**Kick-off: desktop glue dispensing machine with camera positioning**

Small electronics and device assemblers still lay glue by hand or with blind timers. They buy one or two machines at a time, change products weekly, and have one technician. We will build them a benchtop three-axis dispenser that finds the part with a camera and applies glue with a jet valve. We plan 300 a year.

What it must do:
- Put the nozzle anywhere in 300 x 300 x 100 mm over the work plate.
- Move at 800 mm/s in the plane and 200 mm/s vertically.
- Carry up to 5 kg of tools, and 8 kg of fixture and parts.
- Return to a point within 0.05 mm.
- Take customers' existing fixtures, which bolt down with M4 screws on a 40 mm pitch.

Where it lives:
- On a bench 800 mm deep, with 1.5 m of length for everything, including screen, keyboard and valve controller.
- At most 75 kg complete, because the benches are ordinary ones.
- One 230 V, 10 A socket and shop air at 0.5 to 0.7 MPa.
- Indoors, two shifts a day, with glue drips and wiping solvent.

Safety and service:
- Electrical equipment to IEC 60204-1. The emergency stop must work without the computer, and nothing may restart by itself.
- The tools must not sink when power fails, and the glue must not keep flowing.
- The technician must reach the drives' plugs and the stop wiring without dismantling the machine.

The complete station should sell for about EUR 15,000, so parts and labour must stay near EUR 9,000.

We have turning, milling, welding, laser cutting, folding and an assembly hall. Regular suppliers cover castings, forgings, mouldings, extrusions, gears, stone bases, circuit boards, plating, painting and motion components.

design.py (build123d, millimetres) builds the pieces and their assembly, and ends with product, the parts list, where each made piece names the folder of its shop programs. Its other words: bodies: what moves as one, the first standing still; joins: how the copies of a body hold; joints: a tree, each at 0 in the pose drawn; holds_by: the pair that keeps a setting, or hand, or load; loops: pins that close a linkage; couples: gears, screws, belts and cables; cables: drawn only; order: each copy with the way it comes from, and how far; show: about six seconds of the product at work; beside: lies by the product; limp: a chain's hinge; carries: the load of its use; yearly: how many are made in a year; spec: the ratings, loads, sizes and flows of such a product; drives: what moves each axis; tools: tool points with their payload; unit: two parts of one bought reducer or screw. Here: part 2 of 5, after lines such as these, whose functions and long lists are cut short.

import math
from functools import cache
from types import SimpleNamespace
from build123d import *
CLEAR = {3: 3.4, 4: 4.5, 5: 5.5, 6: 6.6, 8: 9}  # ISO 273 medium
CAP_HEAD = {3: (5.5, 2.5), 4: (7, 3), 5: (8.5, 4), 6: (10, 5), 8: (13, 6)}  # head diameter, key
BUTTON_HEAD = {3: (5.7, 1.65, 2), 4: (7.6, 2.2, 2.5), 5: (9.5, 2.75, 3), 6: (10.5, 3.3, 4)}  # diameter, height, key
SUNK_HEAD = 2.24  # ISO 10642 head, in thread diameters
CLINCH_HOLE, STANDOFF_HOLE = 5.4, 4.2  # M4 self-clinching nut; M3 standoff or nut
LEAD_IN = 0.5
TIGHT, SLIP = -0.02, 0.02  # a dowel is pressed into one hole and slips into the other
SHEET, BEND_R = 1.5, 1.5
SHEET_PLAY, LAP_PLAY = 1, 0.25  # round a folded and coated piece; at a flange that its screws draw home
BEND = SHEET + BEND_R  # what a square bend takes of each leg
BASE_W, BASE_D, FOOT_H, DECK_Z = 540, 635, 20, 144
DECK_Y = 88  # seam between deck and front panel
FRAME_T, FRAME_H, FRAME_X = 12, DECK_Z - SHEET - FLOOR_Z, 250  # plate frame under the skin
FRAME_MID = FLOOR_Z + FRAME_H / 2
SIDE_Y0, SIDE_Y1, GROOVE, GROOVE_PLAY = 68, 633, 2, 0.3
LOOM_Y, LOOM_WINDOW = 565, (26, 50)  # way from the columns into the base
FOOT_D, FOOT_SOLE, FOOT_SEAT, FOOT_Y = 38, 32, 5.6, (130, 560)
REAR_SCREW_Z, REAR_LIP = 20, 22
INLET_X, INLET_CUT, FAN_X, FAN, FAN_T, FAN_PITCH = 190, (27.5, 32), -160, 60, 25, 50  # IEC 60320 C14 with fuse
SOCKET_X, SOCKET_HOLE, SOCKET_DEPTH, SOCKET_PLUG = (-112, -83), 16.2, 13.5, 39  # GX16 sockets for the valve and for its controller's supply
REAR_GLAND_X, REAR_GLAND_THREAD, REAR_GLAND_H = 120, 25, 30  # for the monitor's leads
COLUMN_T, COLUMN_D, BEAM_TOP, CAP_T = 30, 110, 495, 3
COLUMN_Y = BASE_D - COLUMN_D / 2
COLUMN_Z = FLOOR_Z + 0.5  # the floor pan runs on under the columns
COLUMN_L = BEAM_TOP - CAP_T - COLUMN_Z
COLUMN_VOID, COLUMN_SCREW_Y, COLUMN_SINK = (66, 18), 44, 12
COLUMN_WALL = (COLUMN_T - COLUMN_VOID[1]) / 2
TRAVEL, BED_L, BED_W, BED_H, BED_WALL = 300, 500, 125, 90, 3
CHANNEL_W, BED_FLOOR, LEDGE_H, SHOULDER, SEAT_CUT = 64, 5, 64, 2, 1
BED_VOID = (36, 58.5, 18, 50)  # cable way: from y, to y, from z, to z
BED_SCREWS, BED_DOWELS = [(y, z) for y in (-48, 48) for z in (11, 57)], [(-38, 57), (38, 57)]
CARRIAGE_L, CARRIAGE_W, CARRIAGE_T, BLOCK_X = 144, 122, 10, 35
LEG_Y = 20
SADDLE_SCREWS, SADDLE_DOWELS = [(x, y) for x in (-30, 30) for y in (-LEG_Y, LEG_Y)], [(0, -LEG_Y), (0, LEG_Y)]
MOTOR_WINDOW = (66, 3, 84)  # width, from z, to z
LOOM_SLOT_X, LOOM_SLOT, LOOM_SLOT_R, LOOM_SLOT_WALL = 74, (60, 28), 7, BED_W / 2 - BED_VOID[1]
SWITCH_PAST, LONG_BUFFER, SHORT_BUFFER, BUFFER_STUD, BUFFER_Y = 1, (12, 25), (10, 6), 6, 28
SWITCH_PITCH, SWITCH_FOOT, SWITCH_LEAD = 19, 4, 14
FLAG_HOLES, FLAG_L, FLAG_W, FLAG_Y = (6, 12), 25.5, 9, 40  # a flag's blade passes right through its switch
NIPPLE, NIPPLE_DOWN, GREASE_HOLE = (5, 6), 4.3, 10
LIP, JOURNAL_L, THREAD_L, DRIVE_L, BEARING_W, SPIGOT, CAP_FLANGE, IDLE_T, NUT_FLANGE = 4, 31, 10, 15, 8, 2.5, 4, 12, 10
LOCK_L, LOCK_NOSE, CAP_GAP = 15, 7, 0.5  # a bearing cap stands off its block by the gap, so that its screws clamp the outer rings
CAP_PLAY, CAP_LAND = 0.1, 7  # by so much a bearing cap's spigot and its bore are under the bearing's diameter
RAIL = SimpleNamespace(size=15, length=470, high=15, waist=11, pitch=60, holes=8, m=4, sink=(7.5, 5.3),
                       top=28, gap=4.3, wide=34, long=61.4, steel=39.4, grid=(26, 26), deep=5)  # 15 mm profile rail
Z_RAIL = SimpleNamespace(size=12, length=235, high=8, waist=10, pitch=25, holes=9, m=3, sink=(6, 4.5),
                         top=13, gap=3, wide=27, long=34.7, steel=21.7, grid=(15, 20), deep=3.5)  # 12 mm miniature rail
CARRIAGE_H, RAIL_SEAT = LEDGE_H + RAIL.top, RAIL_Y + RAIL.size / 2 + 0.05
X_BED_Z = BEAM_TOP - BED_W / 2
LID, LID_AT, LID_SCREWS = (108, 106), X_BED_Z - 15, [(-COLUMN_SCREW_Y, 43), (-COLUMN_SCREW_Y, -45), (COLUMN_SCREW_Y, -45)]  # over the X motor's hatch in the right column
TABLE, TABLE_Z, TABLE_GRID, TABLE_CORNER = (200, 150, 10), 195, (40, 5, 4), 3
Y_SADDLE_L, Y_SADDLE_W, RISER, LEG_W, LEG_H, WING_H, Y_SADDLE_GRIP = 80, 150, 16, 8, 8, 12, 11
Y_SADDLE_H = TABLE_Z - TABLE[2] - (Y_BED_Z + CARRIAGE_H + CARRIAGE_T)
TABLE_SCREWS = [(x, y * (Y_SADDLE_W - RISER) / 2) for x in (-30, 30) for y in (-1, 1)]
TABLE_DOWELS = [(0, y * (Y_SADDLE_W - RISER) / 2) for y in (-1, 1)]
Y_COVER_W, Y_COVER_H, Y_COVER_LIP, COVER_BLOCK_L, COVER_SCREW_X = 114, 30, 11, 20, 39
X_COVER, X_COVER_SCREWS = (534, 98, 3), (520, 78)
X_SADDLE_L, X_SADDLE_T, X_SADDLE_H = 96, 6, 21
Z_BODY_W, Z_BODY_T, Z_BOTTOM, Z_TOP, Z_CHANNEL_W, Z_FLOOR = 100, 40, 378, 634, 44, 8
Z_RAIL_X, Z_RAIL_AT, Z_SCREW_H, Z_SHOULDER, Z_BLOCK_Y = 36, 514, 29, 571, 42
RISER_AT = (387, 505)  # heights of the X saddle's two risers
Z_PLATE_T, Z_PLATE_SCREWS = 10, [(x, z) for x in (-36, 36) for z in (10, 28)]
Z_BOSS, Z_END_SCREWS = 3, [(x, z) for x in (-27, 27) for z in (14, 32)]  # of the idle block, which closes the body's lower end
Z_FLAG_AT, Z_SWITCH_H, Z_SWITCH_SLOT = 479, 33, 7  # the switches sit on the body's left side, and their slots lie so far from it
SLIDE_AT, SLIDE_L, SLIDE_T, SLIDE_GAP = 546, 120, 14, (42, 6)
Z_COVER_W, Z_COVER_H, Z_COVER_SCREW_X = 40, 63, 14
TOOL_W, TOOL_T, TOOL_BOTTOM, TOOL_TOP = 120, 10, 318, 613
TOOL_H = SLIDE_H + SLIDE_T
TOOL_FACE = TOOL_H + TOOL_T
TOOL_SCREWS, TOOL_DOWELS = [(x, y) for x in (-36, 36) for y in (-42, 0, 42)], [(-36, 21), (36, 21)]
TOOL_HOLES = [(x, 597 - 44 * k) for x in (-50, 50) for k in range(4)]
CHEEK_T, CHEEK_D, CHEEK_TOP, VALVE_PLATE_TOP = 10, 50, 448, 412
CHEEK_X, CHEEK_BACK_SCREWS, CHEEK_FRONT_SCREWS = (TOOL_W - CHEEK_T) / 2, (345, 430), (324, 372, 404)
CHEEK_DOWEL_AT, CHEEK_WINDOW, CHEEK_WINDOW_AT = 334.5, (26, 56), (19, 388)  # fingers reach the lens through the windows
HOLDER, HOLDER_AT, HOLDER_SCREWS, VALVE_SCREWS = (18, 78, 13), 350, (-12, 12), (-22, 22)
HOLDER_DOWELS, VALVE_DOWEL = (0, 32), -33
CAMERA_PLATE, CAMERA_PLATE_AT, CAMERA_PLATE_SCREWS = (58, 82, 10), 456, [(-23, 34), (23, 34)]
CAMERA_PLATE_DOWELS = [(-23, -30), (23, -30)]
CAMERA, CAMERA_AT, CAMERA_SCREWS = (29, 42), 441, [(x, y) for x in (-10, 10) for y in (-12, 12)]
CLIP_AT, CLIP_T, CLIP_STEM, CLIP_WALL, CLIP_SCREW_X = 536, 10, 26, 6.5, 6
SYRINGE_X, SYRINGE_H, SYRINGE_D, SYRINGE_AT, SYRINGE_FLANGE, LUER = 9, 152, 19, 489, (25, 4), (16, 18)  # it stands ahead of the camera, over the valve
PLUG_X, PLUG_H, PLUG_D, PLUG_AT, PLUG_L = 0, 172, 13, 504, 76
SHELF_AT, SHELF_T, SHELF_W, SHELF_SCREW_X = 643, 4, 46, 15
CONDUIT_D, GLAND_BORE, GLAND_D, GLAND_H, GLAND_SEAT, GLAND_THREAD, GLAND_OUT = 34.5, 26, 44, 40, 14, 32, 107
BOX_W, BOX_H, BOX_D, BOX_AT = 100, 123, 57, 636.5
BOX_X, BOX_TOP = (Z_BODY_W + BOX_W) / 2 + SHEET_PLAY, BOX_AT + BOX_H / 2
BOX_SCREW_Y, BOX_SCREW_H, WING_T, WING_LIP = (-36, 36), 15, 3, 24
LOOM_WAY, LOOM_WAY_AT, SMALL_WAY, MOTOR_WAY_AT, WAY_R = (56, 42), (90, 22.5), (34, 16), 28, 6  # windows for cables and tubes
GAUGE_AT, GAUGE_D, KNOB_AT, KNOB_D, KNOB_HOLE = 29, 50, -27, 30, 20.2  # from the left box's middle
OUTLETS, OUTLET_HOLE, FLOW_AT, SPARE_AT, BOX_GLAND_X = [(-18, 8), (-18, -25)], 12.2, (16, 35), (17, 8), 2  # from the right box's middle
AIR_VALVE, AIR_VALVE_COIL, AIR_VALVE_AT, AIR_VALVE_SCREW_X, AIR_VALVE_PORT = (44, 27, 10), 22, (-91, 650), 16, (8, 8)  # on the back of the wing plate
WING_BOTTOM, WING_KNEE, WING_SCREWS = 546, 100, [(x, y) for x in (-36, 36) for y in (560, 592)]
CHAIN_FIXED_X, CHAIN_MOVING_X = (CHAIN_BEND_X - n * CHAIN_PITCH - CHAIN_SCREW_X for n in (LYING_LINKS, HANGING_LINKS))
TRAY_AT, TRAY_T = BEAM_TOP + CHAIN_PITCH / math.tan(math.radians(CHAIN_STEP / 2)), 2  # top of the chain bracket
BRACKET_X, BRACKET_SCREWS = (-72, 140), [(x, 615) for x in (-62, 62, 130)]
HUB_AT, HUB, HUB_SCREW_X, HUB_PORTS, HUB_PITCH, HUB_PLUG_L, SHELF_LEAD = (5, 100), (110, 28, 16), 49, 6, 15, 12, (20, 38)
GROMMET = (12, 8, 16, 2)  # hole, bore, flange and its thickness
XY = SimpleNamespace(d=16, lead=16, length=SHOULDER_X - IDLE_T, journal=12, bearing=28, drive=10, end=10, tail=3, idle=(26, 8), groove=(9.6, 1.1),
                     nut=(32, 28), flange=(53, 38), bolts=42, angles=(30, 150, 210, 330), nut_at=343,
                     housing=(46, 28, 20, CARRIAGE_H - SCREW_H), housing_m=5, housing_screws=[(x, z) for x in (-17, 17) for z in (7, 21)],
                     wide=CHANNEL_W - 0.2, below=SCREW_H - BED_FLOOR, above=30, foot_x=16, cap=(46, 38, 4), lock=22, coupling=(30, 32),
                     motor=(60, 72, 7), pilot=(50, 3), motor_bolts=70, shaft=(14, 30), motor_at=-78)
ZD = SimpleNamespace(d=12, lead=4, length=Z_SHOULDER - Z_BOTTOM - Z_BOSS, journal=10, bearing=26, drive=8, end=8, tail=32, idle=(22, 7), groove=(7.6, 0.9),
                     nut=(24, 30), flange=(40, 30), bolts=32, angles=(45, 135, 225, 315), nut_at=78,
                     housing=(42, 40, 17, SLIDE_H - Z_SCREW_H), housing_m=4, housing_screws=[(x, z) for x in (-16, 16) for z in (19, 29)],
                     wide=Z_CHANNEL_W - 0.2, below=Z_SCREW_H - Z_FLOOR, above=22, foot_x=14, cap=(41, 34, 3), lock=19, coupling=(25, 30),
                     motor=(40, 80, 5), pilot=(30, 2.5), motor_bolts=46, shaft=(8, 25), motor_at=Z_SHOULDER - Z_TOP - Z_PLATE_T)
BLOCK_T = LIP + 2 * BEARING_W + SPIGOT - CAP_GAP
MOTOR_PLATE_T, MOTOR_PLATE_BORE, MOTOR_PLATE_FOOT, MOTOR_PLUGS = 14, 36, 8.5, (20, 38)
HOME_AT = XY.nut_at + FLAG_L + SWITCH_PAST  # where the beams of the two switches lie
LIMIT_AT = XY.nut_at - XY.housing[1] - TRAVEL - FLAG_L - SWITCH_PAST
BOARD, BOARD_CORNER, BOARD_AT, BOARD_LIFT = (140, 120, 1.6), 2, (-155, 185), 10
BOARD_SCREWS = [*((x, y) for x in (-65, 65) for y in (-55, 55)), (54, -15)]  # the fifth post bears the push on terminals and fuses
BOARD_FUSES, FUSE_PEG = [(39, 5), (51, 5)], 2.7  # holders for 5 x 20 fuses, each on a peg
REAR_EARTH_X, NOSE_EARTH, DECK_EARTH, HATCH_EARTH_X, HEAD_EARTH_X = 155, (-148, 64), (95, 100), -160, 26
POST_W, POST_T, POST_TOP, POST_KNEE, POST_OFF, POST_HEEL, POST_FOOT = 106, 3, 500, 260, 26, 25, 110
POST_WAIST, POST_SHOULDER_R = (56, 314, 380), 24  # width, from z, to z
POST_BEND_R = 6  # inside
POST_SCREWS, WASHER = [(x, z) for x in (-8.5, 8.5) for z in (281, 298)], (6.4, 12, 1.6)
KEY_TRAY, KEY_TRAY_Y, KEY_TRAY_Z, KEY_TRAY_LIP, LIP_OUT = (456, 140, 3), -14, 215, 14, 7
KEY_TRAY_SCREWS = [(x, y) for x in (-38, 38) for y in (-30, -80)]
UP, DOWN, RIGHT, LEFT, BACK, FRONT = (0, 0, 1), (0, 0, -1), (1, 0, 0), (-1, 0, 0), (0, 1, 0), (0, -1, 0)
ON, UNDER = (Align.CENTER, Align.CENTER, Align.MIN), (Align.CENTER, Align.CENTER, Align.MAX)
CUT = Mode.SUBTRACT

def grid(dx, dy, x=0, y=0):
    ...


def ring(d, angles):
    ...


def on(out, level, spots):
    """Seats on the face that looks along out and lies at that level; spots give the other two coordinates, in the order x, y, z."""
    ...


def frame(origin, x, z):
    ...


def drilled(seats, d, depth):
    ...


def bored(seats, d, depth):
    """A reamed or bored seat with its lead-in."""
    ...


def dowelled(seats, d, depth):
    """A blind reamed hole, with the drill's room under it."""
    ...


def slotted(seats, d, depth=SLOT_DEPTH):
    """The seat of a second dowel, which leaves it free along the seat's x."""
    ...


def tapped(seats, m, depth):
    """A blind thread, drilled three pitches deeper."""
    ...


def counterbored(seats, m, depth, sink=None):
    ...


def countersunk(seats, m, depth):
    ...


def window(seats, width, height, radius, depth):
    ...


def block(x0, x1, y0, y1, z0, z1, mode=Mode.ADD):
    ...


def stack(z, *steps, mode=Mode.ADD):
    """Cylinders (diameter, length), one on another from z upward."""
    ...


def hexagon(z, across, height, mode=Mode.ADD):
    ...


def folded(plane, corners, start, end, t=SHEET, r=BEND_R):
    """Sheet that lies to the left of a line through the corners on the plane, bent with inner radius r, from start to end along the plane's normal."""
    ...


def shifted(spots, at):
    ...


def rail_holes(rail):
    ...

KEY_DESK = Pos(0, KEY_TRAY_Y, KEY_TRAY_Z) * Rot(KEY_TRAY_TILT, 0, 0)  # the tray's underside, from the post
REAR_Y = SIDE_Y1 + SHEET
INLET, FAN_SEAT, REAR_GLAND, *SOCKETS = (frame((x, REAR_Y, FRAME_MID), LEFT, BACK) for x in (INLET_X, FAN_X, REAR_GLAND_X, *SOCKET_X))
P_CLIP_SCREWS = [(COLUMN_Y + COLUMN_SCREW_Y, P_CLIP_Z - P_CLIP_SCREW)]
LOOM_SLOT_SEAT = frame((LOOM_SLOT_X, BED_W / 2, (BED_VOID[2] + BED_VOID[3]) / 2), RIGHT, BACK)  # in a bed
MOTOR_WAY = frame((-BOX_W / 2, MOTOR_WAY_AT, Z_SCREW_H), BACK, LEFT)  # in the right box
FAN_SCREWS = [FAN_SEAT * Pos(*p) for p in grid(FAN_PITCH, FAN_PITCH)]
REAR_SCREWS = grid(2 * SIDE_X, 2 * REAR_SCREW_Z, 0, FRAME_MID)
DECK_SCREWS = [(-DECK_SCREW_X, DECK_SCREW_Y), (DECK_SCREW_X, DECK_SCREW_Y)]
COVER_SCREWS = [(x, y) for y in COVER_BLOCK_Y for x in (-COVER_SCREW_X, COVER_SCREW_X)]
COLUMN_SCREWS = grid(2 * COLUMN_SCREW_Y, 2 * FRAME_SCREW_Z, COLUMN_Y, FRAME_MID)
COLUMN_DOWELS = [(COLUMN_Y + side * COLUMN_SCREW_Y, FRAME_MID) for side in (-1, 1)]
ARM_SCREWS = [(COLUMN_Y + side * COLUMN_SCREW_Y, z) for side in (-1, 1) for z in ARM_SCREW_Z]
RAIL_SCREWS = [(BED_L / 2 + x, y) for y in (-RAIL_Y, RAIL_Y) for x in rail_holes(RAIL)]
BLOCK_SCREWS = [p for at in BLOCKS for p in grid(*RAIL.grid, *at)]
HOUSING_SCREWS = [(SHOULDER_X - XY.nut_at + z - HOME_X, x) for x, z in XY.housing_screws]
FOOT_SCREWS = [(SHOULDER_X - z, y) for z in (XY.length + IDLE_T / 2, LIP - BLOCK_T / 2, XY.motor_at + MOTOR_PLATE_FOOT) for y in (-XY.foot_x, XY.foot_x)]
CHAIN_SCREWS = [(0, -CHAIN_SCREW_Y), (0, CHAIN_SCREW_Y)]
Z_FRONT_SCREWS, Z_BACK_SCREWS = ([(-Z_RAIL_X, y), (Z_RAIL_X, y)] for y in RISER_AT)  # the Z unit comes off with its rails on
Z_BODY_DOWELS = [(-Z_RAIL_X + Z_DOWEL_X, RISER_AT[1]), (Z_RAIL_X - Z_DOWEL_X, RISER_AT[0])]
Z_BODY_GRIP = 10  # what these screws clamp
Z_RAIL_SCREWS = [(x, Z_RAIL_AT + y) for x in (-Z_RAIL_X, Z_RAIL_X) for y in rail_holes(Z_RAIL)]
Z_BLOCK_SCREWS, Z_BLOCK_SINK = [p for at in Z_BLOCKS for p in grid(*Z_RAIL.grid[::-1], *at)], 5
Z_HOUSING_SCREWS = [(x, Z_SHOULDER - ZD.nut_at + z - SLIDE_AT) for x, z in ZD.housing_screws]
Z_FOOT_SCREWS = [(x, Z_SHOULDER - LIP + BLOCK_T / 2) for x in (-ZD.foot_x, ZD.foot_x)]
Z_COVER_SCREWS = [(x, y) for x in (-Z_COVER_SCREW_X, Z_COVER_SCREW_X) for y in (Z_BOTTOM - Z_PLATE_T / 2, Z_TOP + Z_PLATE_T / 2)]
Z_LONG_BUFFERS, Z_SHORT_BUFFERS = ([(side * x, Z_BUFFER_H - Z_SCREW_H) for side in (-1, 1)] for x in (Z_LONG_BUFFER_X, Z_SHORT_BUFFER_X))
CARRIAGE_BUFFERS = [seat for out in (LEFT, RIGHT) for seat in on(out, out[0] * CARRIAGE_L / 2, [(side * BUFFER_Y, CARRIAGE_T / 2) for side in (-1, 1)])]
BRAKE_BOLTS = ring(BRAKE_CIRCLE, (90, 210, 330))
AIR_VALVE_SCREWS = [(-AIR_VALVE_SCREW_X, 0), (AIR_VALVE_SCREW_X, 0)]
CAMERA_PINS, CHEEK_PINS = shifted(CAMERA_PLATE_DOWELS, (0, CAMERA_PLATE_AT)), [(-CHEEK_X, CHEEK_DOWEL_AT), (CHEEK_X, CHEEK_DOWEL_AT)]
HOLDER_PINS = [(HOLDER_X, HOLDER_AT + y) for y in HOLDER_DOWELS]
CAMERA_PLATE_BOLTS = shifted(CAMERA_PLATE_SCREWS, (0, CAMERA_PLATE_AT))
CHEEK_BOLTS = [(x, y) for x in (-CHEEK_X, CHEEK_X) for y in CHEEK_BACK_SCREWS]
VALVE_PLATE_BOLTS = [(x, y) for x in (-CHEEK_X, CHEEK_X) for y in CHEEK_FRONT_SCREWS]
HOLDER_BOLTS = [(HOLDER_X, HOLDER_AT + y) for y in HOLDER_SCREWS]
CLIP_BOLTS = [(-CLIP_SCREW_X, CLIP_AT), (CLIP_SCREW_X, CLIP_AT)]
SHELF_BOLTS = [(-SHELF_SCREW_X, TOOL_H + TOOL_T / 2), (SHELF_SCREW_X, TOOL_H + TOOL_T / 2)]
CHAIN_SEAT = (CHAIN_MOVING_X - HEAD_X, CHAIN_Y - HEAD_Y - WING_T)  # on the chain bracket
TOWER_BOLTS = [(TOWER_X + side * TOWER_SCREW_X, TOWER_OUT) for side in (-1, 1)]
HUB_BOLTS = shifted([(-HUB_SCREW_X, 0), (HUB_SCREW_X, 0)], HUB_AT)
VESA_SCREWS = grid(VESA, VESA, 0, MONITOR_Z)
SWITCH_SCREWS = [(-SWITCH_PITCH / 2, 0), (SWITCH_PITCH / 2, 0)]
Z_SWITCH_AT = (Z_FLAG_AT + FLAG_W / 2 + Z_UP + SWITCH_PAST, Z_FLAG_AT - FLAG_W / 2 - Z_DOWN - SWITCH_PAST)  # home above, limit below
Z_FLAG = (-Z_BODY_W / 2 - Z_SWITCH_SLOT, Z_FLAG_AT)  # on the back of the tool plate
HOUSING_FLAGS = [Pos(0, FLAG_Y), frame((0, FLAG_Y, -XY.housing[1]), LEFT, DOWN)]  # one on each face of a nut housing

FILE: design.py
def make_rear_panel():
    inner = FRAME_X - FRAME_T - 1
    top = DECK_Z - SHEET
    with BuildPart() as panel:
        folded(Plane.YZ, [(REAR_Y, FOOT_H), (REAR_Y, top), (REAR_Y - REAR_LIP, top)], -inner, inner)
        block(0.5 - FRAME_X, FRAME_X - 0.5, SIDE_Y1, REAR_Y, FOOT_H, top - BEND - SHEET)
        drilled(on(BACK, REAR_Y, [*REAR_SCREWS, (REAR_EARTH_X, FRAME_MID)]) + FAN_SCREWS, CLEAR[4], SHEET)
        drilled(on(UP, top, [*DECK_SCREWS, *COVER_SCREWS[2:]]), CLINCH_HOLE, SHEET)
        window([INLET], *INLET_CUT, 1, SHEET)
        drilled(SOCKETS, SOCKET_HOLE, SHEET)
        drilled([REAR_GLAND], REAR_GLAND_THREAD + 0.2, SHEET)
        with BuildSketch(Plane(FAN_SEAT)):  # fan grille
            for y in range(-21, 22, 7):
                with Locations((0, y)):
                    SlotOverall(round(2 * math.sqrt((FAN / 2 - 3) ** 2 - y * y)), 4.5)
        extrude(amount=-SHEET, mode=CUT)
    return panel.part


# ================================================================ columns
def column_section():
    """Hollow extrusion; the loom is laid in it from above, before its cap goes on."""
    with BuildSketch() as section:
        RectangleRounded(COLUMN_D, COLUMN_T, 1)
        RectangleRounded(*COLUMN_VOID, 3, mode=CUT)
    return section.sketch


def column(side):
    """x up from its foot, z outward from its inner face; side is -1 for the left one and 1 for the right."""
    def local(spots):
        return [(z - COLUMN_Z, side * (COLUMN_Y - y)) for y, z in spots]

    def at_bed(spots):
        return local([(BASE_D - z, X_BED_Z + y) for y, z in spots])

    width, z0, z1 = MOTOR_WINDOW
    with BuildPart() as post:
        with BuildSketch(Plane.YZ):
            with Locations((0, COLUMN_T / 2)):
                add(column_section())
        extrude(amount=COLUMN_L)
        counterbored(on(UP, COLUMN_T, local(COLUMN_SCREWS)), 8, COLUMN_T, COLUMN_SINK)
        counterbored(on(UP, COLUMN_T, at_bed(BED_SCREWS)), 6, COLUMN_T, COLUMN_T - COLUMN_WALL)
        dowelled(on(DOWN, 0, local(COLUMN_DOWELS[:1])), 5 + SLIP, 8)
        slotted([frame((*p, 0), BACK, DOWN) for p in local(COLUMN_DOWELS[1:])], 5 + SLIP)
        window([Pos(*p, COLUMN_WALL) for p in local([(LOOM_Y, FRAME_MID)])], *LOOM_WINDOW[::-1], 6, COLUMN_WALL)
        if side > 0:  # the hatch that the X motor comes out by
            window([Pos(*p, COLUMN_T) for p in at_bed([(0, (z0 + z1) / 2)])], width, z1 - z0, 7, COLUMN_T)
            tapped(on(UP, COLUMN_T, local(shifted(LID_SCREWS, (COLUMN_Y, LID_AT)))), 4, 9)
            tapped(on(UP, COLUMN_T, local(P_CLIP_SCREWS)), 5, 10)
            tapped(on(UP, COLUMN_T, local(ARM_SCREWS)), 6, 16)
            slotted([frame((*p, 0), BACK, DOWN) for p in at_bed(BED_DOWELS[:1])], 5 + SLIP)  # one dowel sets the bed's height; the left column locates it
        else:  # ways for the head's loom, and for the X flag's tip and its switch's lead
            window([Pos(*p, COLUMN_WALL + 3) for p in at_bed([(40, 36)])], 34, 26, 4, COLUMN_WALL + 3)
            window([Pos(*p, COLUMN_WALL + 3) for p in at_bed([(SWITCH_LEAD / 2, 74)])], 28, 20, 4, COLUMN_WALL + 3)
            bored(on(DOWN, 0, at_bed(BED_DOWELS[:1])), 5 + SLIP, COLUMN_WALL)
            slotted([frame((*p, 0), RIGHT, DOWN) for p in at_bed(BED_DOWELS[1:])], 5 + SLIP)
        cover = [(BEAM_TOP - X_COVER[1] / 2 + k * X_COVER_SCREWS[1] / 2 - COLUMN_Z, X_COVER_SCREWS[0] / 2 - FRAME_X) for k in (-1, 1)]
        tapped(on((0, side, 0), side * COLUMN_D / 2, cover), 4, 9)
    return post.part


def make_left_column():
    return column(-1)


def make_right_column():
    return column(1)


def make_motor_lid():
    with BuildPart() as lid:
        with BuildSketch():
            RectangleRounded(*LID, 3)
        extrude(amount=SHEET)
        drilled(on(UP, SHEET, LID_SCREWS), CLEAR[4], SHEET)
    return lid.part


# ================================================================ linear unit of X and Y
def bed_section():
    """The extrusion as it comes: ledges for the rails, a channel for the screw, two cable ways and two skirts."""
    y0, y1, z0, z1 = BED_VOID
    top = (Align.CENTER, Align.MIN)
    with BuildSketch() as section:
        Rectangle(BED_W, BED_H, align=top)
        with Locations((0, LEDGE_H + SHOULDER)):
            Rectangle(BED_W - 2 * BED_WALL, BED_H, align=top, mode=CUT)
        with Locations((0, BED_FLOOR + SEAT_CUT)):
            Rectangle(CHANNEL_W, BED_H, align=top, mode=CUT)
        with Locations(*[(side * (y0 + y1) / 2, (z0 + z1) / 2) for side in (-1, 1)]):
            RectangleRounded(y1 - y0, z1 - z0, 2, mode=CUT)
    return section.sketch


def make_axis_bed():
    """Both ends are milled square and to length, for they set the frame's width and the gantry's squareness."""
    middle = (BED_VOID[2] + BED_VOID[3]) / 2
    with BuildPart() as bed:
        with BuildSketch(Plane.YZ):
            add(bed_section())
        extrude(amount=BED_L)
        block(0, BED_L, -RAIL_SEAT, RAIL_SEAT, LEDGE_H, BED_H, CUT)  # rail seats, each with a shoulder
        block(0, BED_L, -CHANNEL_W / 2, CHANNEL_W / 2, BED_FLOOR, LEDGE_H, CUT)  # seat of the screw supports
        drilled(on(UP, LEDGE_H, RAIL_SCREWS), 4, LEDGE_H - BED_VOID[3])
        countersunk(on(DOWN, 0, FOOT_SCREWS), 5, BED_FLOOR)
        for out, x in ((LEFT, 0), (RIGHT, BED_L)):
            tapped(on(out, x, BED_SCREWS), 6, 17)
            bored(on(out, x, BED_DOWELS), 5 + TIGHT, 7)
        window([LOOM_SLOT_SEAT], *LOOM_SLOT, LOOM_SLOT_R, LOOM_SLOT_WALL)
        drilled(on(BACK, BED_W / 2, shifted(CHAIN_SCREWS, (CHAIN_FIXED_X + BED_L / 2, middle))), 4, LOOM_SLOT_WALL)
    return bed.part


def support(drive, z0, z1):
    """The blank of a screw support: it fills the channel's width, and its lower edges lead in."""
    with BuildSketch(Plane.XY.offset(z0)) as outline:
        with Locations((0, -drive.below)):
            Rectangle(drive.wide, drive.below + drive.above, align=(Align.CENTER, Align.MIN))
        chamfer(outline.vertices(), 1)
    extrude(outline.sketch, amount=z1 - z0)


def foot_holes(drive, z):
    tapped(on(FRONT, -drive.below, [(-drive.foot_x, z), (drive.foot_x, z)]), 5, 9)


def cap_bolts(drive):
    return ring(drive.cap[1], (0, 90, 180, 270))


def motor_bolts(drive):
    return ring(drive.motor_bolts, (45, 135, 225, 315))


def bearing_block(drive):
    """Holds the pair of angular contact bearings against its lip."""
    back = LIP - BLOCK_T
    with BuildPart() as housing:
        support(drive, back, LIP)
        bored(on(DOWN, back, [(0, 0)]), drive.bearing, -back)
        drilled(on(UP, LIP, [(0, 0)]), drive.bearing - 6, LIP)
        tapped(on(DOWN, back, cap_bolts(drive)), drive.cap[2], 10)
        foot_holes(drive, LIP - BLOCK_T / 2)
        if drive is XY:
            tapped(on(BACK, XY.above, shifted(SWITCH_SCREWS, (0, LIMIT_AT))), 3, 7)
    return housing.part


def bearing_cap(drive):
    """Its spigot presses the outer rings home. z = 0 is the flange's face toward the block."""
    with BuildPart() as cap:
        with BuildSketch(Plane.XZ):
            bore, spigot, rim = (drive.bearing - CAP_LAND) / 2, (drive.bearing - CAP_PLAY) / 2, drive.cap[0] / 2
            Polygon((bore, -CAP_FLANGE), (rim - LEAD_IN, -CAP_FLANGE), (rim, LEAD_IN - CAP_FLANGE), (rim, 0), (spigot, 0),
                    (spigot, SPIGOT - LEAD_IN), (spigot - LEAD_IN, SPIGOT), (bore, SPIGOT), align=None)
        revolve(axis=Axis.Z)
        drilled(on(UP, 0, cap_bolts(drive)), CLEAR[drive.cap[2]], CAP_FLANGE)
    return cap.part


def nut_housing(drive):
    """z = 0 is the seat of the nut's flange."""
    width, length, below, above = drive.housing
    with BuildPart() as housing:
        block(-width / 2, width / 2, -below, above, -length, 0)
        chamfer(housing.edges().filter_by(Axis.Z).group_by(Axis.Y)[0], 3)
        bored(on(UP, 0, [(0, 0)]), drive.nut[0], length)
        tapped(on(UP, 0, ring(drive.bolts, drive.angles)), 4, 12)
        tapped(on(BACK, above, [(x, -z) for x, z in drive.housing_screws]), drive.housing_m, 14 if drive is XY else 10)
        if drive is XY:
            tapped([seat * Pos(x, 0) for seat in HOUSING_FLAGS for x in FLAG_HOLES], 3, 6)
    return housing.part


def make_bearing_block():
    return bearing_block(XY)


def make_idle_block():
    """The floating bearing slides in its bore. z = 0 faces the nut."""
    with BuildPart() as housing:
        support(XY, 0, IDLE_T)
        bored(on(DOWN, 0, [(0, 0)]), XY.idle[0], IDLE_T)
        foot_holes(XY, IDLE_T / 2)
        drilled(on(DOWN, 0, [(XY.bolts / 2, 0)]), GREASE_HOLE, IDLE_T)  # in line with the nut's nipple
        tapped(on(BACK, XY.above, shifted(SWITCH_SCREWS, (0, HOME_AT - XY.length))), 3, 7)
    return housing.part


def make_bearing_cap():
    return bearing_cap(XY)


def make_nut_housing():
    return nut_housing(XY)


def make_motor_plate():
    """For a 60 mm servo flange: pilot 50, four M4 on a circle of 70. z = 0 is the motor's seat."""
    with BuildPart() as plate:
        support(XY, 0, MOTOR_PLATE_T)
        bored(on(DOWN, 0, [(0, 0)]), XY.pilot[0], XY.pilot[1] + 0.5)
        drilled(on(DOWN, 0, [(0, 0)]), MOTOR_PLATE_BORE, MOTOR_PLATE_T)
        drilled(on(DOWN, 0, motor_bolts(XY)), 4, MOTOR_PLATE_T)
        foot_holes(XY, MOTOR_PLATE_FOOT)
    return plate.part


def make_carriage():
    """Its buffers land on the cross members or the columns, so that a crash spares the screw's supports."""
    with BuildPart() as plate:
        Box(CARRIAGE_L, CARRIAGE_W, CARRIAGE_T, align=ON)
        chamfer(plate.edges().filter_by(Axis.Z), 3)
        counterbored(on(UP, CARRIAGE_T, BLOCK_SCREWS), 4, CARRIAGE_T)
        counterbored(on(UP, CARRIAGE_T, HOUSING_SCREWS), 5, CARRIAGE_T)
        drilled(on(UP, CARRIAGE_T, SADDLE_SCREWS), 5, CARRIAGE_T)
        bored(on(UP, CARRIAGE_T, SADDLE_DOWELS), 4 + TIGHT, CARRIAGE_T)
        tapped(CARRIAGE_BUFFERS, 4, BUFFER_STUD + 2)
    return plate.part


def make_home_flag():
    """Its blade breaks the beam of a home or limit switch."""
    with BuildPart() as flag:
        folded(Plane.XZ, [(-0.5, FLAG_L), (-0.5, 0), (FLAG_HOLES[1] + FLAG_W / 2, 0)], -FLAG_W / 2, FLAG_W / 2, t=1, r=1)
        drilled(on(UP, 1, [(x, 0) for x in FLAG_HOLES]), CLEAR[3], 1)
    return flag.part


# ================================================================ table and cover strips
def make_y_saddle():
    """Its two legs pass the deck, and its risers reach round the cover strip."""
    half, floor = Y_SADDLE_W / 2, LEG_H + WING_H
    with BuildPart() as saddle:
        with BuildSketch(Plane.YZ):
            Polygon((0, LEG_H), (half, LEG_H), (half, Y_SADDLE_H), (half - RISER, Y_SADDLE_H), (half - RISER, floor), (0, floor), align=None)
            mirror(about=Plane.YZ)
        extrude(amount=Y_SADDLE_L / 2, both=True)
        with Locations((0, -LEG_Y), (0, LEG_Y)):
            Box(Y_SADDLE_L, LEG_W, LEG_H, align=ON)
        counterbored(on(UP, floor, SADDLE_SCREWS), 5, floor, floor - Y_SADDLE_GRIP)
        dowelled(on(DOWN, 0, SADDLE_DOWELS), 4 + SLIP, 6)
        tapped(on(UP, Y_SADDLE_H, TABLE_SCREWS), 5, 14)
        dowelled(on(UP, Y_SADDLE_H, TABLE_DOWELS), 4 + TIGHT, 6)
    return saddle.part


def make_fixture_plate():
    width, depth, thick = TABLE
    pitch, across, along = TABLE_GRID
    with BuildPart() as plate:
        Box(depth, width, thick, align=ON)
        chamfer(plate.edges().filter_by(Axis.Z), TABLE_CORNER)
        drilled(on(UP, thick, [tuple(at.position)[:2] for at in GridLocations(pitch, pitch, along, across).local_locations]), 4, thick)
        counterbored(on(UP, thick, TABLE_SCREWS), 5, thick)
        dowelled(on(DOWN, 0, TABLE_DOWELS), 4 + SLIP, 6)
    return plate.part


def make_y_cover():
    half = Y_COVER_W / 2
    with BuildPart() as strip:
        folded(Plane.XZ, [(half, -Y_COVER_LIP), (half, 0), (-half, 0), (-half, -Y_COVER_LIP)], -SIDE_Y1, -DECK_Y)
        drilled(on(UP, 0, COVER_SCREWS), CLEAR[4], SHEET)
    return strip.part


def make_cover_block():
    high = Y_COVER_H - SHEET
    with BuildPart() as end:
        Box(Y_COVER_W - 2 * SHEET - SHEET_PLAY, COVER_BLOCK_L, high, align=ON)
        chamfer(end.edges().filter_by(Axis.Y).group_by(Axis.Z)[-1], BEND_R)
        drilled(on(UP, high, [(-COVER_SCREW_X, 0), (COVER_SCREW_X, 0)]), CLEAR[4], high)
    return end.part


def make_x_cover():
    with BuildPart() as strip:
        with BuildSketch():
            RectangleRounded(*X_COVER[:2], 1)
            with GridLocations(*X_COVER_SCREWS, 2, 2):
                Circle(CLEAR[4] / 2, mode=CUT)
        extrude(amount=X_COVER[2])
    return strip.part


def make_x_saddle():
    """One riser passes under the cover strip, the other over it."""
    risers = [at - X_BED_Z for at in RISER_AT]

    def local(spots):
        return shifted(spots, (0, -X_BED_Z))

    with BuildPart() as saddle:
        block(-X_SADDLE_L / 2, X_SADDLE_L / 2, risers[0] - RISER / 2, risers[1] + RISER / 2, 0, X_SADDLE_T)
        with Locations(*[(0, y) for y in risers]):
            Box(X_SADDLE_L, RISER, X_SADDLE_H, align=ON)
        countersunk(on(UP, X_SADDLE_T, SADDLE_SCREWS), 5, X_SADDLE_T)
        bored(on(DOWN, 0, SADDLE_DOWELS), 4 + SLIP, X_SADDLE_T)
        tapped(on(UP, X_SADDLE_H, local(Z_FRONT_SCREWS)), 5, 13)
        counterbored(on(DOWN, 0, local(Z_BACK_SCREWS)), 5, X_SADDLE_H, X_SADDLE_H - Z_BODY_GRIP)
        dowelled(on(UP, X_SADDLE_H, local(Z_BODY_DOWELS)), 4 + TIGHT, 6)
    return saddle.part


# ================================================================ Z unit
def make_z_body():
    """A channel with a rail on each ledge. y = 0 is its lower end."""
    def local(spots):
        return shifted(spots, (0, -Z_BOTTOM))

    length, shoulder = Z_TOP - Z_BOTTOM, Z_RAIL_X + Z_RAIL.size / 2 + 0.05
    with BuildPart() as body:
        block(-Z_BODY_W / 2, Z_BODY_W / 2, 0, length, 0, Z_BODY_T + SHOULDER)
        block(-shoulder, shoulder, 0, length, Z_BODY_T, Z_BODY_T + SHOULDER, CUT)
        block(-Z_CHANNEL_W / 2, Z_CHANNEL_W / 2, 0, length, Z_FLOOR, Z_BODY_T, CUT)
        tapped(on(UP, Z_BODY_T, local(Z_RAIL_SCREWS)), 3, 8)
        counterbored(on(UP, Z_BODY_T, local(Z_FRONT_SCREWS)), 5, Z_BODY_T, Z_BODY_T - Z_BODY_GRIP)
        countersunk(on(DOWN, 0, local(Z_FOOT_SCREWS)), 5, Z_FLOOR)
        dowelled(on(DOWN, 0, local(Z_BODY_DOWELS)), 4 + SLIP, 6)
        tapped(on(DOWN, 0, local(WING_SCREWS + Z_BACK_SCREWS)), 5, 12)
        tapped(on(LEFT, -Z_BODY_W / 2, [(at + y - Z_BOTTOM, Z_SWITCH_H) for at in Z_SWITCH_AT for y, _ in SWITCH_SCREWS]), 3, 7)
        tapped(on(BACK, length, Z_PLATE_SCREWS) + on(FRONT, 0, Z_END_SCREWS), 5, 13)
    return body.part


def make_z_motor_plate():
    """For a 40 mm servo flange: pilot 30, four M4 on a circle of 46. z = 0 is the motor's seat."""
    top = Z_COVER_H - Z_SCREW_H
    with BuildPart() as plate:
        block(-Z_BODY_W / 2, Z_BODY_W / 2, -Z_SCREW_H, top, 0, Z_PLATE_T)
        chamfer(plate.edges().filter_by(Axis.Z).group_by(Axis.Y)[-1], 20)
        bored(on(DOWN, 0, [(0, 0)]), ZD.pilot[0], Z_PLATE_T)
        drilled(on(DOWN, 0, motor_bolts(ZD) + Z_SHORT_BUFFERS), 4, Z_PLATE_T)
        counterbored(on(DOWN, 0, shifted(Z_PLATE_SCREWS, (0, -Z_SCREW_H))), 5, Z_PLATE_T)
        tapped(on(BACK, top, [(side * Z_COVER_SCREW_X, Z_PLATE_T / 2) for side in (-1, 1)]), 3, 8)
        tapped(on(FRONT, -Z_SCREW_H, [(HEAD_EARTH_X, Z_PLATE_T / 2)]), 4, 9)
    return plate.part


def make_z_bearing_block():
    return bearing_block(ZD)


def make_z_idle_block():
    """Its boss enters the channel and holds the floating bearing; its flange closes the body's end and carries buffers and brake. z = 0 faces the nut."""
    top, thick = Z_COVER_H - Z_SCREW_H, Z_BOSS + Z_PLATE_T
    with BuildPart() as end:
        block(-Z_BODY_W / 2, Z_BODY_W / 2, -Z_SCREW_H, top, Z_BOSS, thick)
        chamfer(end.edges().filter_by(Axis.Z), 2)
        support(ZD, 0, Z_BOSS)
        bored(on(DOWN, 0, [(0, 0)]), ZD.idle[0], thick)
        drilled(on(UP, thick, Z_LONG_BUFFERS), 4, Z_PLATE_T)
        counterbored(on(UP, thick, shifted(Z_END_SCREWS, (0, -Z_SCREW_H))), 5, Z_PLATE_T)
        tapped(on(UP, thick, BRAKE_BOLTS), 3, 8)
        tapped(on(BACK, top, [(side * Z_COVER_SCREW_X, thick - Z_PLATE_T / 2) for side in (-1, 1)]), 3, 8)
    return end.part


def make_z_bearing_cap():
    return bearing_cap(ZD)


def make_z_nut_housing():
    return nut_housing(ZD)


def make_z_slide():
    floor = SLIDE_T - SLIDE_GAP[1]
    with BuildPart() as slide:
        Box(Z_BODY_W, SLIDE_L, SLIDE_T, align=ON)
        block(-SLIDE_GAP[0] / 2, SLIDE_GAP[0] / 2, -SLIDE_L / 2, SLIDE_L / 2, floor, SLIDE_T, CUT)  # the cover strip runs through here
        counterbored(on(UP, SLIDE_T, Z_BLOCK_SCREWS), 3, SLIDE_T, Z_BLOCK_SINK)
        counterbored(on(UP, floor, Z_HOUSING_SCREWS), 4, floor)
        drilled(on(UP, SLIDE_T, TOOL_SCREWS), 5, SLIDE_T)
        bored(on(UP, SLIDE_T, TOOL_DOWELS), 4 + TIGHT, SLIDE_T)
    return slide.part


def make_z_cover():
    with BuildPart() as strip:
        block(-Z_COVER_W / 2, Z_COVER_W / 2, -Z_PLATE_T, Z_TOP + Z_PLATE_T - Z_BOTTOM, 0, SHEET)
        fillet(strip.edges().filter_by(Axis.Z), 2)
        drilled(on(UP, SHEET, shifted(Z_COVER_SCREWS, (0, -Z_BOTTOM))), CLEAR[3], SHEET)
    return strip.part

# ================================================================ head boxes
def make_wing_plate():
    """Carries both head boxes and the chain bracket. y = 0 is the boxes' middle, z = 0 its front."""
    def local(spots):
        return shifted(spots, (0, -BOX_AT))

    half, lip, edge = BOX_X + BOX_W / 2 - SHEET, BOX_H / 2 - 2 * BEND, BOX_H / 2
    inner, low, notch = half - 3 * WING_T, WING_BOTTOM - BOX_AT, Z_TOP - BOX_AT
    with BuildPart() as plate:
        folded(Plane.XZ, [(-half, WING_LIP), (-half, -WING_T), (half, -WING_T), (half, WING_LIP)], -lip, lip, t=WING_T, r=WING_T)
        with BuildSketch():
            Polygon((0, low), (Z_BODY_W / 2, low), (WING_KNEE, -edge), (inner, -edge), (inner, edge), (0, edge), align=None)
            mirror(about=Plane.YZ)
        extrude(amount=WING_T, dir=DOWN)
        block(-Z_BODY_W / 2, Z_BODY_W / 2, notch, edge, -WING_T, 0, CUT)
        drilled(on(UP, 0, local(WING_SCREWS)), CLEAR[5], WING_T)
        drilled(on(UP, 0, local(shifted(AIR_VALVE_SCREWS, AIR_VALVE_AT))), STANDOFF_HOLE, WING_T)
        drilled(on(UP, 0, local(BRACKET_SCREWS)), CLINCH_HOLE, WING_T)
        window([Pos(*LOOM_WAY_AT)], *LOOM_WAY, WAY_R, WING_T)  # loom into the right box
        window([Pos(-BOX_X, KNOB_AT)], *SMALL_WAY, WAY_R, WING_T)  # air to and from the regulator
        for out in (LEFT, RIGHT):
            drilled(on(out, out[0] * half, [(y, BOX_SCREW_H) for y in BOX_SCREW_Y]), CLINCH_HOLE, WING_T)
    return plate.part


def head_box(side):
    """An open box whose outer wall is screwed to the wing plate's lip. z = 0 is its open back."""
    w, h = BOX_W / 2, BOX_H / 2
    with BuildPart() as box:
        folded(Plane.XZ, [(w, 0), (w, BOX_D), (-w, BOX_D), (-w, 0)], BEND - h, h - BEND)
        folded(Plane.YZ, [(h, 0), (h, BOX_D), (-h, BOX_D), (-h, 0)], BEND - w, w - BEND)
        for k in (-1, 1):  # the walls run on to close the corners
            block(-w, w, k * h, k * (h - SHEET), 0, BOX_D - BEND - 1)
            block(k * w, k * (w - SHEET), SHEET + 0.5 - h, h - SHEET - 0.5, 0, BOX_D - BEND - 1)
        drilled(on((side, 0, 0), side * w, [(y, BOX_SCREW_H) for y in BOX_SCREW_Y]), CLEAR[4], SHEET)
        if side < 0:
            drilled(on(UP, BOX_D, [(0, GAUGE_AT)]), GAUGE_D - 7.7, SHEET)
            drilled(on(UP, BOX_D, [(0, KNOB_AT)]), KNOB_HOLE, SHEET)
        else:
            drilled(on(UP, BOX_D, [*OUTLETS, FLOW_AT, SPARE_AT]), OUTLET_HOLE, SHEET)
            drilled(on(BACK, h, [(BOX_GLAND_X, BOX_D / 2)]), GLAND_THREAD + 0.3, SHEET)
            window([MOTOR_WAY], *SMALL_WAY, WAY_R, SHEET)  # the Z motor's leads
    return box.part


def make_left_box():
    return head_box(-1)


def make_right_box():
    return head_box(1)


def make_chain_bracket():
    """A shelf behind the head for the chain's end, the signal hub and the tower. z = 0 is its top."""
    reach = HUB_AT[1] + HUB[1] / 2
    with BuildPart() as bracket:
        folded(Plane.YZ, [(reach, 0), (0, 0), (0, -30)], *BRACKET_X, t=TRAY_T, r=TRAY_T)
        drilled(on(FRONT, 0, [(x, y - TRAY_AT) for x, y in BRACKET_SCREWS]), CLEAR[4], TRAY_T)
        drilled(on(UP, 0, shifted(CHAIN_SCREWS, CHAIN_SEAT)), CLINCH_HOLE, TRAY_T)
        drilled(on(UP, 0, TOWER_BOLTS + HUB_BOLTS), CLEAR[4], TRAY_T)
        drilled(on(UP, 0, [SHELF_LEAD]), GROMMET[0] + 0.2, TRAY_T)  # the leads of the Z switches and the brake
    return bracket.part


# ================================================================ tool carrier
def make_tool_plate():
    """y = 0 is the slide's middle."""
    def local(spots):
        return shifted(spots, (0, -SLIDE_AT))

    with BuildPart() as plate:
        block(-TOOL_W / 2, TOOL_W / 2, TOOL_BOTTOM - SLIDE_AT, TOOL_TOP - SLIDE_AT, 0, TOOL_T)
        counterbored(on(UP, TOOL_T, TOOL_SCREWS), 5, TOOL_T)
        dowelled(on(DOWN, 0, TOOL_DOWELS), 4 + SLIP, 6)
        dowelled(on(UP, TOOL_T, local(CHEEK_PINS + CAMERA_PINS)), 4 + SLIP, 5)
        tapped(on(DOWN, 0, local(shifted([(x, 0) for x in FLAG_HOLES], Z_FLAG))), 3, 6)
        drilled(on(UP, TOOL_T, local(TOOL_HOLES)), CLEAR[8], TOOL_T)
        drilled(on(UP, TOOL_T, local(CHEEK_BOLTS)), CLEAR[4], TOOL_T)
        drilled(on(UP, TOOL_T, local(CAMERA_PLATE_BOLTS)), 5, TOOL_T)
        counterbored(on(DOWN, 0, local(CLIP_BOLTS)), 4, TOOL_T)
        tapped(on(BACK, TOOL_TOP - SLIDE_AT, shifted(SHELF_BOLTS, (0, -TOOL_H))), 4, 12)
    return plate.part


def make_valve_cheek():
    """Two of these hold the valve plate in front of the camera. x is forward, y up from the tool plate's lower edge."""
    with BuildPart() as cheek:
        with BuildSketch():
            Polygon((0, 0), (CHEEK_D, 0), (CHEEK_D, VALVE_PLATE_TOP - TOOL_BOTTOM), (CHEEK_D / 2, CHEEK_TOP - TOOL_BOTTOM), (0, CHEEK_TOP - TOOL_BOTTOM), align=None)
        extrude(amount=CHEEK_T / 2, both=True)
        window([Pos(CHEEK_WINDOW_AT[0], CHEEK_WINDOW_AT[1] - TOOL_BOTTOM, CHEEK_T / 2)], *CHEEK_WINDOW, 8, CHEEK_T)
        for out, x in ((LEFT, 0), (RIGHT, CHEEK_D)):
            dowelled(on(out, x, [(CHEEK_DOWEL_AT - TOOL_BOTTOM, 0)]), 4 + TIGHT, 6)
        tapped(on(LEFT, 0, [(y - TOOL_BOTTOM, 0) for y in CHEEK_BACK_SCREWS]), 4, 12)
        tapped(on(RIGHT, CHEEK_D, [(y - TOOL_BOTTOM, 0) for y in CHEEK_FRONT_SCREWS]), 4, 12)
    return cheek.part


def make_valve_plate():
    """y = 0 is its lower edge."""
    def local(spots):
        return shifted(spots, (0, -TOOL_BOTTOM))

    with BuildPart() as plate:
        block(-TOOL_W / 2, TOOL_W / 2, 0, VALVE_PLATE_TOP - TOOL_BOTTOM, 0, TOOL_T)
        drilled(on(UP, TOOL_T, local(VALVE_PLATE_BOLTS)), CLEAR[4], TOOL_T)
        drilled(on(UP, TOOL_T, local(HOLDER_BOLTS)), 4, TOOL_T)
        dowelled(on(UP, TOOL_T, local(HOLDER_PINS)) + on(DOWN, 0, local(CHEEK_PINS[:1])), 4 + SLIP, 5)
        slotted([frame((*p, 0), RIGHT, DOWN) for p in local(CHEEK_PINS[1:])], 4 + SLIP)
    return plate.part


def make_valve_holder():
    """The valve lies against its side and against the valve plate, and the valve's dowel in the slot gives it its height only: it goes back to the same place after cleaning."""
    width, _, thick = HOLDER
    with BuildPart() as holder:
        Box(*HOLDER, align=ON)
        chamfer(holder.edges().filter_by(Axis.Z).group_by(Axis.X)[-1], 5)
        counterbored(on(UP, thick, [(0, y) for y in HOLDER_SCREWS]), 4, thick)
        drilled(on(RIGHT, width / 2, [(y, thick / 2) for y in VALVE_SCREWS]), CLEAR[4], width)
        dowelled(on(DOWN, 0, [(0, y) for y in HOLDER_DOWELS]), 4 + TIGHT, 6)
        slotted([frame((-width / 2, VALVE_DOWEL, thick / 2), UP, LEFT)], 4 + SLIP)
    return holder.part


def make_camera_plate():
    with BuildPart() as plate:
        Box(*CAMERA_PLATE, align=ON)
        chamfer(plate.edges().filter_by(Axis.Z), 1)
        drilled(on(UP, CAMERA_PLATE[2], CAMERA_PLATE_SCREWS), CLEAR[5], CAMERA_PLATE[2])
        counterbored(on(DOWN, 0, shifted(CAMERA_SCREWS, (0, CAMERA_AT - CAMERA_PLATE_AT))), 3, CAMERA_PLATE[2])
        dowelled(on(DOWN, 0, CAMERA_PLATE_DOWELS), 4 + TIGHT, 6)
    return plate.part


def make_syringe_clip():
    """The glue barrel hangs in it by its flange, with a thumb screw; a set screw holds the valve's line plug. y = 0 is the tool plate's face."""
    barrel, plug = SYRINGE_H - TOOL_FACE, PLUG_H - TOOL_FACE
    left, right = -CLIP_STEM / 2, SYRINGE_X + SYRINGE_D / 2 + CLIP_WALL
    back, front = barrel - SYRINGE_D / 2 - CLIP_WALL, plug + PLUG_D / 2 + CLIP_WALL / 2
    with BuildPart() as clip:
        with BuildSketch() as outline:
            Polygon((left, 0), (-left, 0), (-left, back), (right, back), (right, plug - PLUG_D), (-left, front), (left, front), align=None)
            fillet(outline.vertices().filter_by(lambda v: v.Y > 1), 4)
        extrude(amount=CLIP_T / 2, both=True)
        drilled(on(RIGHT, right, [(barrel, 0)]), 4, right - SYRINGE_X)
        drilled(on(LEFT, left, [(plug, 0)]), 4, PLUG_X - left)
        for x, y, d in ((SYRINGE_X, barrel, SYRINGE_D), (PLUG_X, plug, PLUG_D)):
            bored(on(UP, CLIP_T / 2, [(x, y)]), d + 0.2, CLIP_T)
        tapped(on(FRONT, 0, [(x, 0) for x, _ in CLIP_BOLTS]), 4, 12)
    return clip.part


def make_conduit_bracket():
    """Stands on the tool plate's top edge. y = 0 is the plate's back, z = 0 its top."""
    high, out = SHELF_AT - TOOL_TOP, GLAND_OUT - TOOL_H
    with BuildPart() as bracket:
        with BuildSketch(Plane.XY.offset(high)) as shelf:
            Rectangle(SHELF_W, out + SHELF_W / 2, align=(Align.CENTER, Align.MIN))
            fillet(shelf.vertices().group_by(Axis.Y)[-1], 8)
        extrude(amount=-SHELF_T)
        block(-SHELF_W / 2, SHELF_W / 2, 0, TOOL_T, 0, high)
        drilled(on(UP, high, [(0, out)]), GLAND_THREAD + 0.3, SHELF_T)
        drilled(on(UP, high, shifted(SHELF_BOLTS, (0, -TOOL_H))), CLEAR[4], high)
    return bracket.part


# ================================================================ monitor post, tray and board
def make_monitor_post():
    """Carries the monitor by VESA 75 above and the tray on its foot. y = 0 is its back."""
    heel, toe = ((KEY_DESK * Pos(0, y, -POST_T)).position for y in (POST_HEEL, -POST_FOOT))
    waist, z0, z1 = POST_WAIST
    with BuildPart() as post:
        folded(Plane.YZ, [(toe.Y, toe.Z), (heel.Y, heel.Z), (0, POST_KNEE), (0, POST_TOP)], -POST_W / 2, POST_W / 2, t=POST_T, r=POST_BEND_R)
        for side in (-1, 1):
            block(side * waist / 2, side * POST_W, -POST_T, 0, z0, z1, CUT)
        fillet(post.edges().filter_by(Axis.Y).filter_by(lambda e: z0 - 1 < e.center().Z < z1 + 1 and abs(e.center().X) > waist / 2 + 1), POST_SHOULDER_R)
        drilled(on(BACK, 0, VESA_SCREWS), CLEAR[4], POST_T)
        drilled(on(BACK, 0, POST_SCREWS), CLEAR[6], POST_T)
        drilled([KEY_DESK * Pos(*p) for p in KEY_TRAY_SCREWS], CLINCH_HOLE, POST_T)
    return post.part


def make_keyboard_tray():
    """y = 0 is its rear edge. Five lips keep keyboard and mouse on it."""
    width, depth, t = KEY_TRAY
    out, high = LIP_OUT, KEY_TRAY_LIP
    with BuildPart() as tray:
        with BuildSketch():
            RectangleRounded(width, depth, 12, align=(Align.CENTER, Align.MAX))
        extrude(amount=t)
        folded(Plane.YZ, [(-depth - out, high), (-depth - out, 0), (-depth + t, 0)], -64, 64, t=t, r=t)
        for start in (20 - width / 2, width / 2 - 80):
            folded(Plane.YZ, [(-t, 0), (out, 0), (out, high)], start, start + 60, t=t, r=t)
        folded(Plane.XZ, [(-width / 2 - out, high), (-width / 2 - out, 0), (width / 2 + out, 0), (width / 2 + out, high)], 35, 105, t=t, r=t)
        drilled(on(UP, t, KEY_TRAY_SCREWS), CLEAR[4], t)
    return tray.part


def make_io_board():
    with BuildPart() as board:
        with BuildSketch():
            RectangleRounded(*BOARD[:2], BOARD_CORNER)
            with Locations(*BOARD_SCREWS):
                Circle(1.6, mode=CUT)
            with Locations(*BOARD_FUSES):
                Circle(FUSE_PEG / 2, mode=CUT)
        extrude(amount=BOARD[2])
    return board.part


# ================================================================ bought: fasteners
@cache
def cap_screw(m, length):
    head, key = CAP_HEAD[m]
    with BuildPart() as screw:
        stack(-length, (m, length), (head, m))
        hexagon(m / 2, key, m, CUT)
    return screw.part


@cache
def button_screw(m, length):
    head, high, key = BUTTON_HEAD[m]
    with BuildPart() as screw:
        stack(-length, (m, length), (head, high))
        fillet(screw.edges().sort_by(Axis.Z)[-1], 0.8 * high)
        hexagon(high / 3, key, high, CUT)
    return screw.part


@cache
def sunk_screw(m, length):
    with BuildPart() as screw:
        stack(-length, (m, length))
        Cone(m / 2, SUNK_HEAD * m / 2, (SUNK_HEAD - 1) * m / 2, align=UNDER)
        hexagon(-m / 2, BUTTON_HEAD[m][2], m, CUT)
    return screw.part


def make_set_screw():
    with BuildPart() as screw:
        stack(0, (2, 1), (4, 7))  # z = 0 is its nylon tip
        hexagon(5.5, 2, 2.5, CUT)
    return screw.part


def make_thumb_screw():
    with BuildPart() as screw:
        stack(0, (2, 1), (4, 9), (12, 5))  # z = 0 is its tip
        with Locations((0, 0, 10)):
            with PolarLocations(6.2, 12):
                Cylinder(0.7, 5, align=ON, mode=CUT)
    return screw.part


@cache
def dowel(d, length):
    with BuildPart() as pin:
        stack(0, (d, length))
        chamfer(pin.edges().filter_by(GeomType.CIRCLE), LEAD_IN)
    return pin.part


@cache
def hex_nut(d, across, high):
    with BuildPart() as nut:
        hexagon(0, across, high)
        stack(0, (d, high), mode=CUT)
    return nut.part


@cache
def sleeve(bore, d, high):
    with BuildPart() as tube:
        stack(0, (d, high))
        stack(0, (bore, high), mode=CUT)
    return tube.part


def clinch_nut(m, hole, head, high):
    with BuildPart() as nut:
        stack(-0.9, (hole, 0.9), (head, high))
        stack(-0.9, (m, 0.9 + high), mode=CUT)
    return nut.part


def make_foot():
    with BuildPart() as foot:
        Cone(FOOT_SOLE / 2, FOOT_D / 2, FOOT_H, align=ON)  # its steel washer is moulded in
        fillet(foot.edges().group_by(Axis.Z)[0], 2)
        stack(0, (13, FOOT_H - FOOT_SEAT), (6.4, FOOT_SEAT), mode=CUT)
    return foot.part


def make_column_cap():
    with BuildPart() as cap:
        with BuildSketch():
            RectangleRounded(COLUMN_T, COLUMN_D, 1)
        extrude(amount=CAP_T)
        with BuildSketch():
            RectangleRounded(COLUMN_VOID[1] - 2, COLUMN_VOID[0] - 2, 2)
        extrude(amount=-4)
        with BuildSketch(Plane.XY.offset(-1), Plane.XY.offset(-3)):  # ribs, half a millimetre proud as sold, are drawn bent home
            RectangleRounded(COLUMN_VOID[1] + 0.06, COLUMN_VOID[0], 3)
        extrude(amount=-1)
    return cap.part


def make_nylon_nut():
    with BuildPart() as nut:
        hexagon(0, 7, 3.2)
        stack(3.2, (6.6, 1.8))
        stack(0, (4, 5), mode=CUT)
    return nut.part


def make_ring_terminal():
    with BuildPart() as lug:
        stack(0, (9, 0.8))
        block(0, 16, -2.5, 2.5, 0, 0.8)
        block(8, 16, -2.5, 2.5, 0, 4.5)
        stack(0, (4.3, 0.8), mode=CUT)
    return lug.part


# ================================================================ bought: guides and drives
def rail_bar(rail, length, play):
    w, waist, h = rail.size / 2 + play, rail.waist / 2 + play, rail.high
    with BuildPart() as bar:
        with BuildSketch(Plane.YZ):
            Polygon((0, -play), (w, -play), (w, h * 0.45), (waist, h * 0.58), (waist, h * 0.68), (w, h * 0.8), (w, h + play), (0, h + play), align=None)
            mirror(about=Plane.YZ)
        extrude(amount=length / 2, both=True)
    return bar.part


def profile_rail(rail):
    with BuildPart() as bar:
        add(rail_bar(rail, rail.length, 0))
        seats = on(UP, rail.high, [(x, 0) for x in rail_holes(rail)])
        drilled(seats, rail.m + 0.5, rail.high)
        drilled(seats, *rail.sink)
    return bar.part


def grease_nipple(seat):
    d, length = NIPPLE
    with Locations(seat):
        Cylinder(d / 2, length / 2, align=ON)
        Cylinder(d / 2 - 1, length, align=ON)


def runner_block(rail):
    with BuildPart() as runner:
        block(-rail.steel / 2, rail.steel / 2, -rail.wide / 2, rail.wide / 2, rail.gap, rail.top)
        block(-rail.long / 2, rail.long / 2, 0.5 - rail.wide / 2, rail.wide / 2 - 0.5, rail.gap, rail.top - 0.6)  # end caps with their wipers
        add(rail_bar(rail, rail.long, 0.05), mode=CUT)
        drilled(on(UP, rail.top, grid(*rail.grid)), rail.m, rail.deep)
        if rail is RAIL:
            grease_nipple(frame((rail.long / 2, 0, rail.top - NIPPLE_DOWN), BACK, RIGHT))
        else:  # a miniature block has an oil hole in each end cap
            drilled([seat for out in (LEFT, RIGHT) for seat in on(out, out[0] * rail.long / 2, [(0, rail.top - 2.8)])], 2, 3)
    return runner.part


def ball_screw(drive):
    groove, wide = drive.groove
    with BuildPart() as screw:
        stack(-JOURNAL_L - DRIVE_L, (drive.drive, DRIVE_L), (drive.journal, JOURNAL_L), (drive.d, drive.length), (drive.end, drive.idle[1]), (groove, wide), (drive.end, drive.tail - wide))
        ends = screw.edges().filter_by(GeomType.CIRCLE).sort_by(Axis.Z)
        chamfer([ends[0], ends[-1]], LEAD_IN)
    return screw.part


def ball_nut(drive):
    """z = 0 is the seat of its flange."""
    with BuildPart() as nut:
        stack(0, (drive.flange[0], NUT_FLANGE))
        Box(drive.flange[0], drive.flange[1], NUT_FLANGE, align=ON, mode=Mode.INTERSECT)
        stack(-drive.nut[1], (drive.nut[0] - 0.02, drive.nut[1]))
        stack(-drive.nut[1], (drive.d + 0.1, drive.nut[1] + NUT_FLANGE), mode=CUT)
        drilled(on(UP, NUT_FLANGE, ring(drive.bolts, drive.angles)), CLEAR[4], NUT_FLANGE)
        grease_nipple(Pos(drive.bolts / 2, 0, NUT_FLANGE))
    return nut.part


@cache
def inner_ring(bore, d, wide):
    land = bore + 0.32 * (d - bore)
    with BuildPart() as race:
        stack(0, (land, wide / 3), (land + 2, wide / 3), (land, wide / 3))  # the balls, as a band
        stack(0, (bore, wide), mode=CUT)
    return race.part


@cache
def outer_ring(bore, d, wide):
    land, shield = bore + 0.32 * (d - bore) + 0.06, d - 0.3 * (d - bore)
    with BuildPart() as race:
        stack(0, (d, wide))
        stack(0, (shield, 0.3), (land, wide / 3 - 0.33), (land + 2, wide / 3 + 0.06), (land, wide / 3 - 0.33), (shield, 0.3), mode=CUT)
    return race.part


def lock_nut(drive):
    """Its nose reaches through the cap to the inner rings; z = 0 is the nose."""
    with BuildPart() as nut:
        stack(-LOCK_L, (drive.lock, LOCK_L - LOCK_NOSE))
        Box(drive.lock, drive.lock - 3, LOCK_L, align=UNDER, mode=Mode.INTERSECT)
        stack(-LOCK_NOSE, (drive.journal + 4, LOCK_NOSE))
        stack(-LOCK_L, (drive.journal, LOCK_L - LOCK_NOSE), (drive.journal + 0.2, LOCK_NOSE), mode=CUT)
    return nut.part


def circlip(drive):
    with BuildPart() as clip:
        add(sleeve(drive.groove[0], drive.end + 4, drive.groove[1] - 0.1))
        block(-0.8, 0.8, 0, drive.end, 0, 2, CUT)
    return clip.part


def coupling_at(drive):
    return drive.motor_at + drive.shaft[1] + 1 - drive.coupling[1] / 2 - 0.5


def disc_coupling(drive):
    """Two slit clamp hubs and a disc pack; z = 0 is the motor's end."""
    d, length = drive.coupling
    hub = length / 2 - 2.5
    with BuildPart() as coupling:
        stack(0, (d, hub), (d - 7, 1.5), (d, 2), (d - 7, 1.5), (d, hub))
        stack(0, (drive.shaft[0], length / 2), (drive.drive, length / 2), mode=CUT)
        for z in (0, length - hub + 2):
            block(-0.5, 0.5, 0, d, z, z + hub - 2, CUT)
        for z in (hub / 2 - 1, length - hub / 2 + 1):  # the clamp screws' sockets
            drilled(on(RIGHT, d / 2, [(d / 2 - 4.5, z)]), 5.5, d / 2 - 4)
    return coupling.part
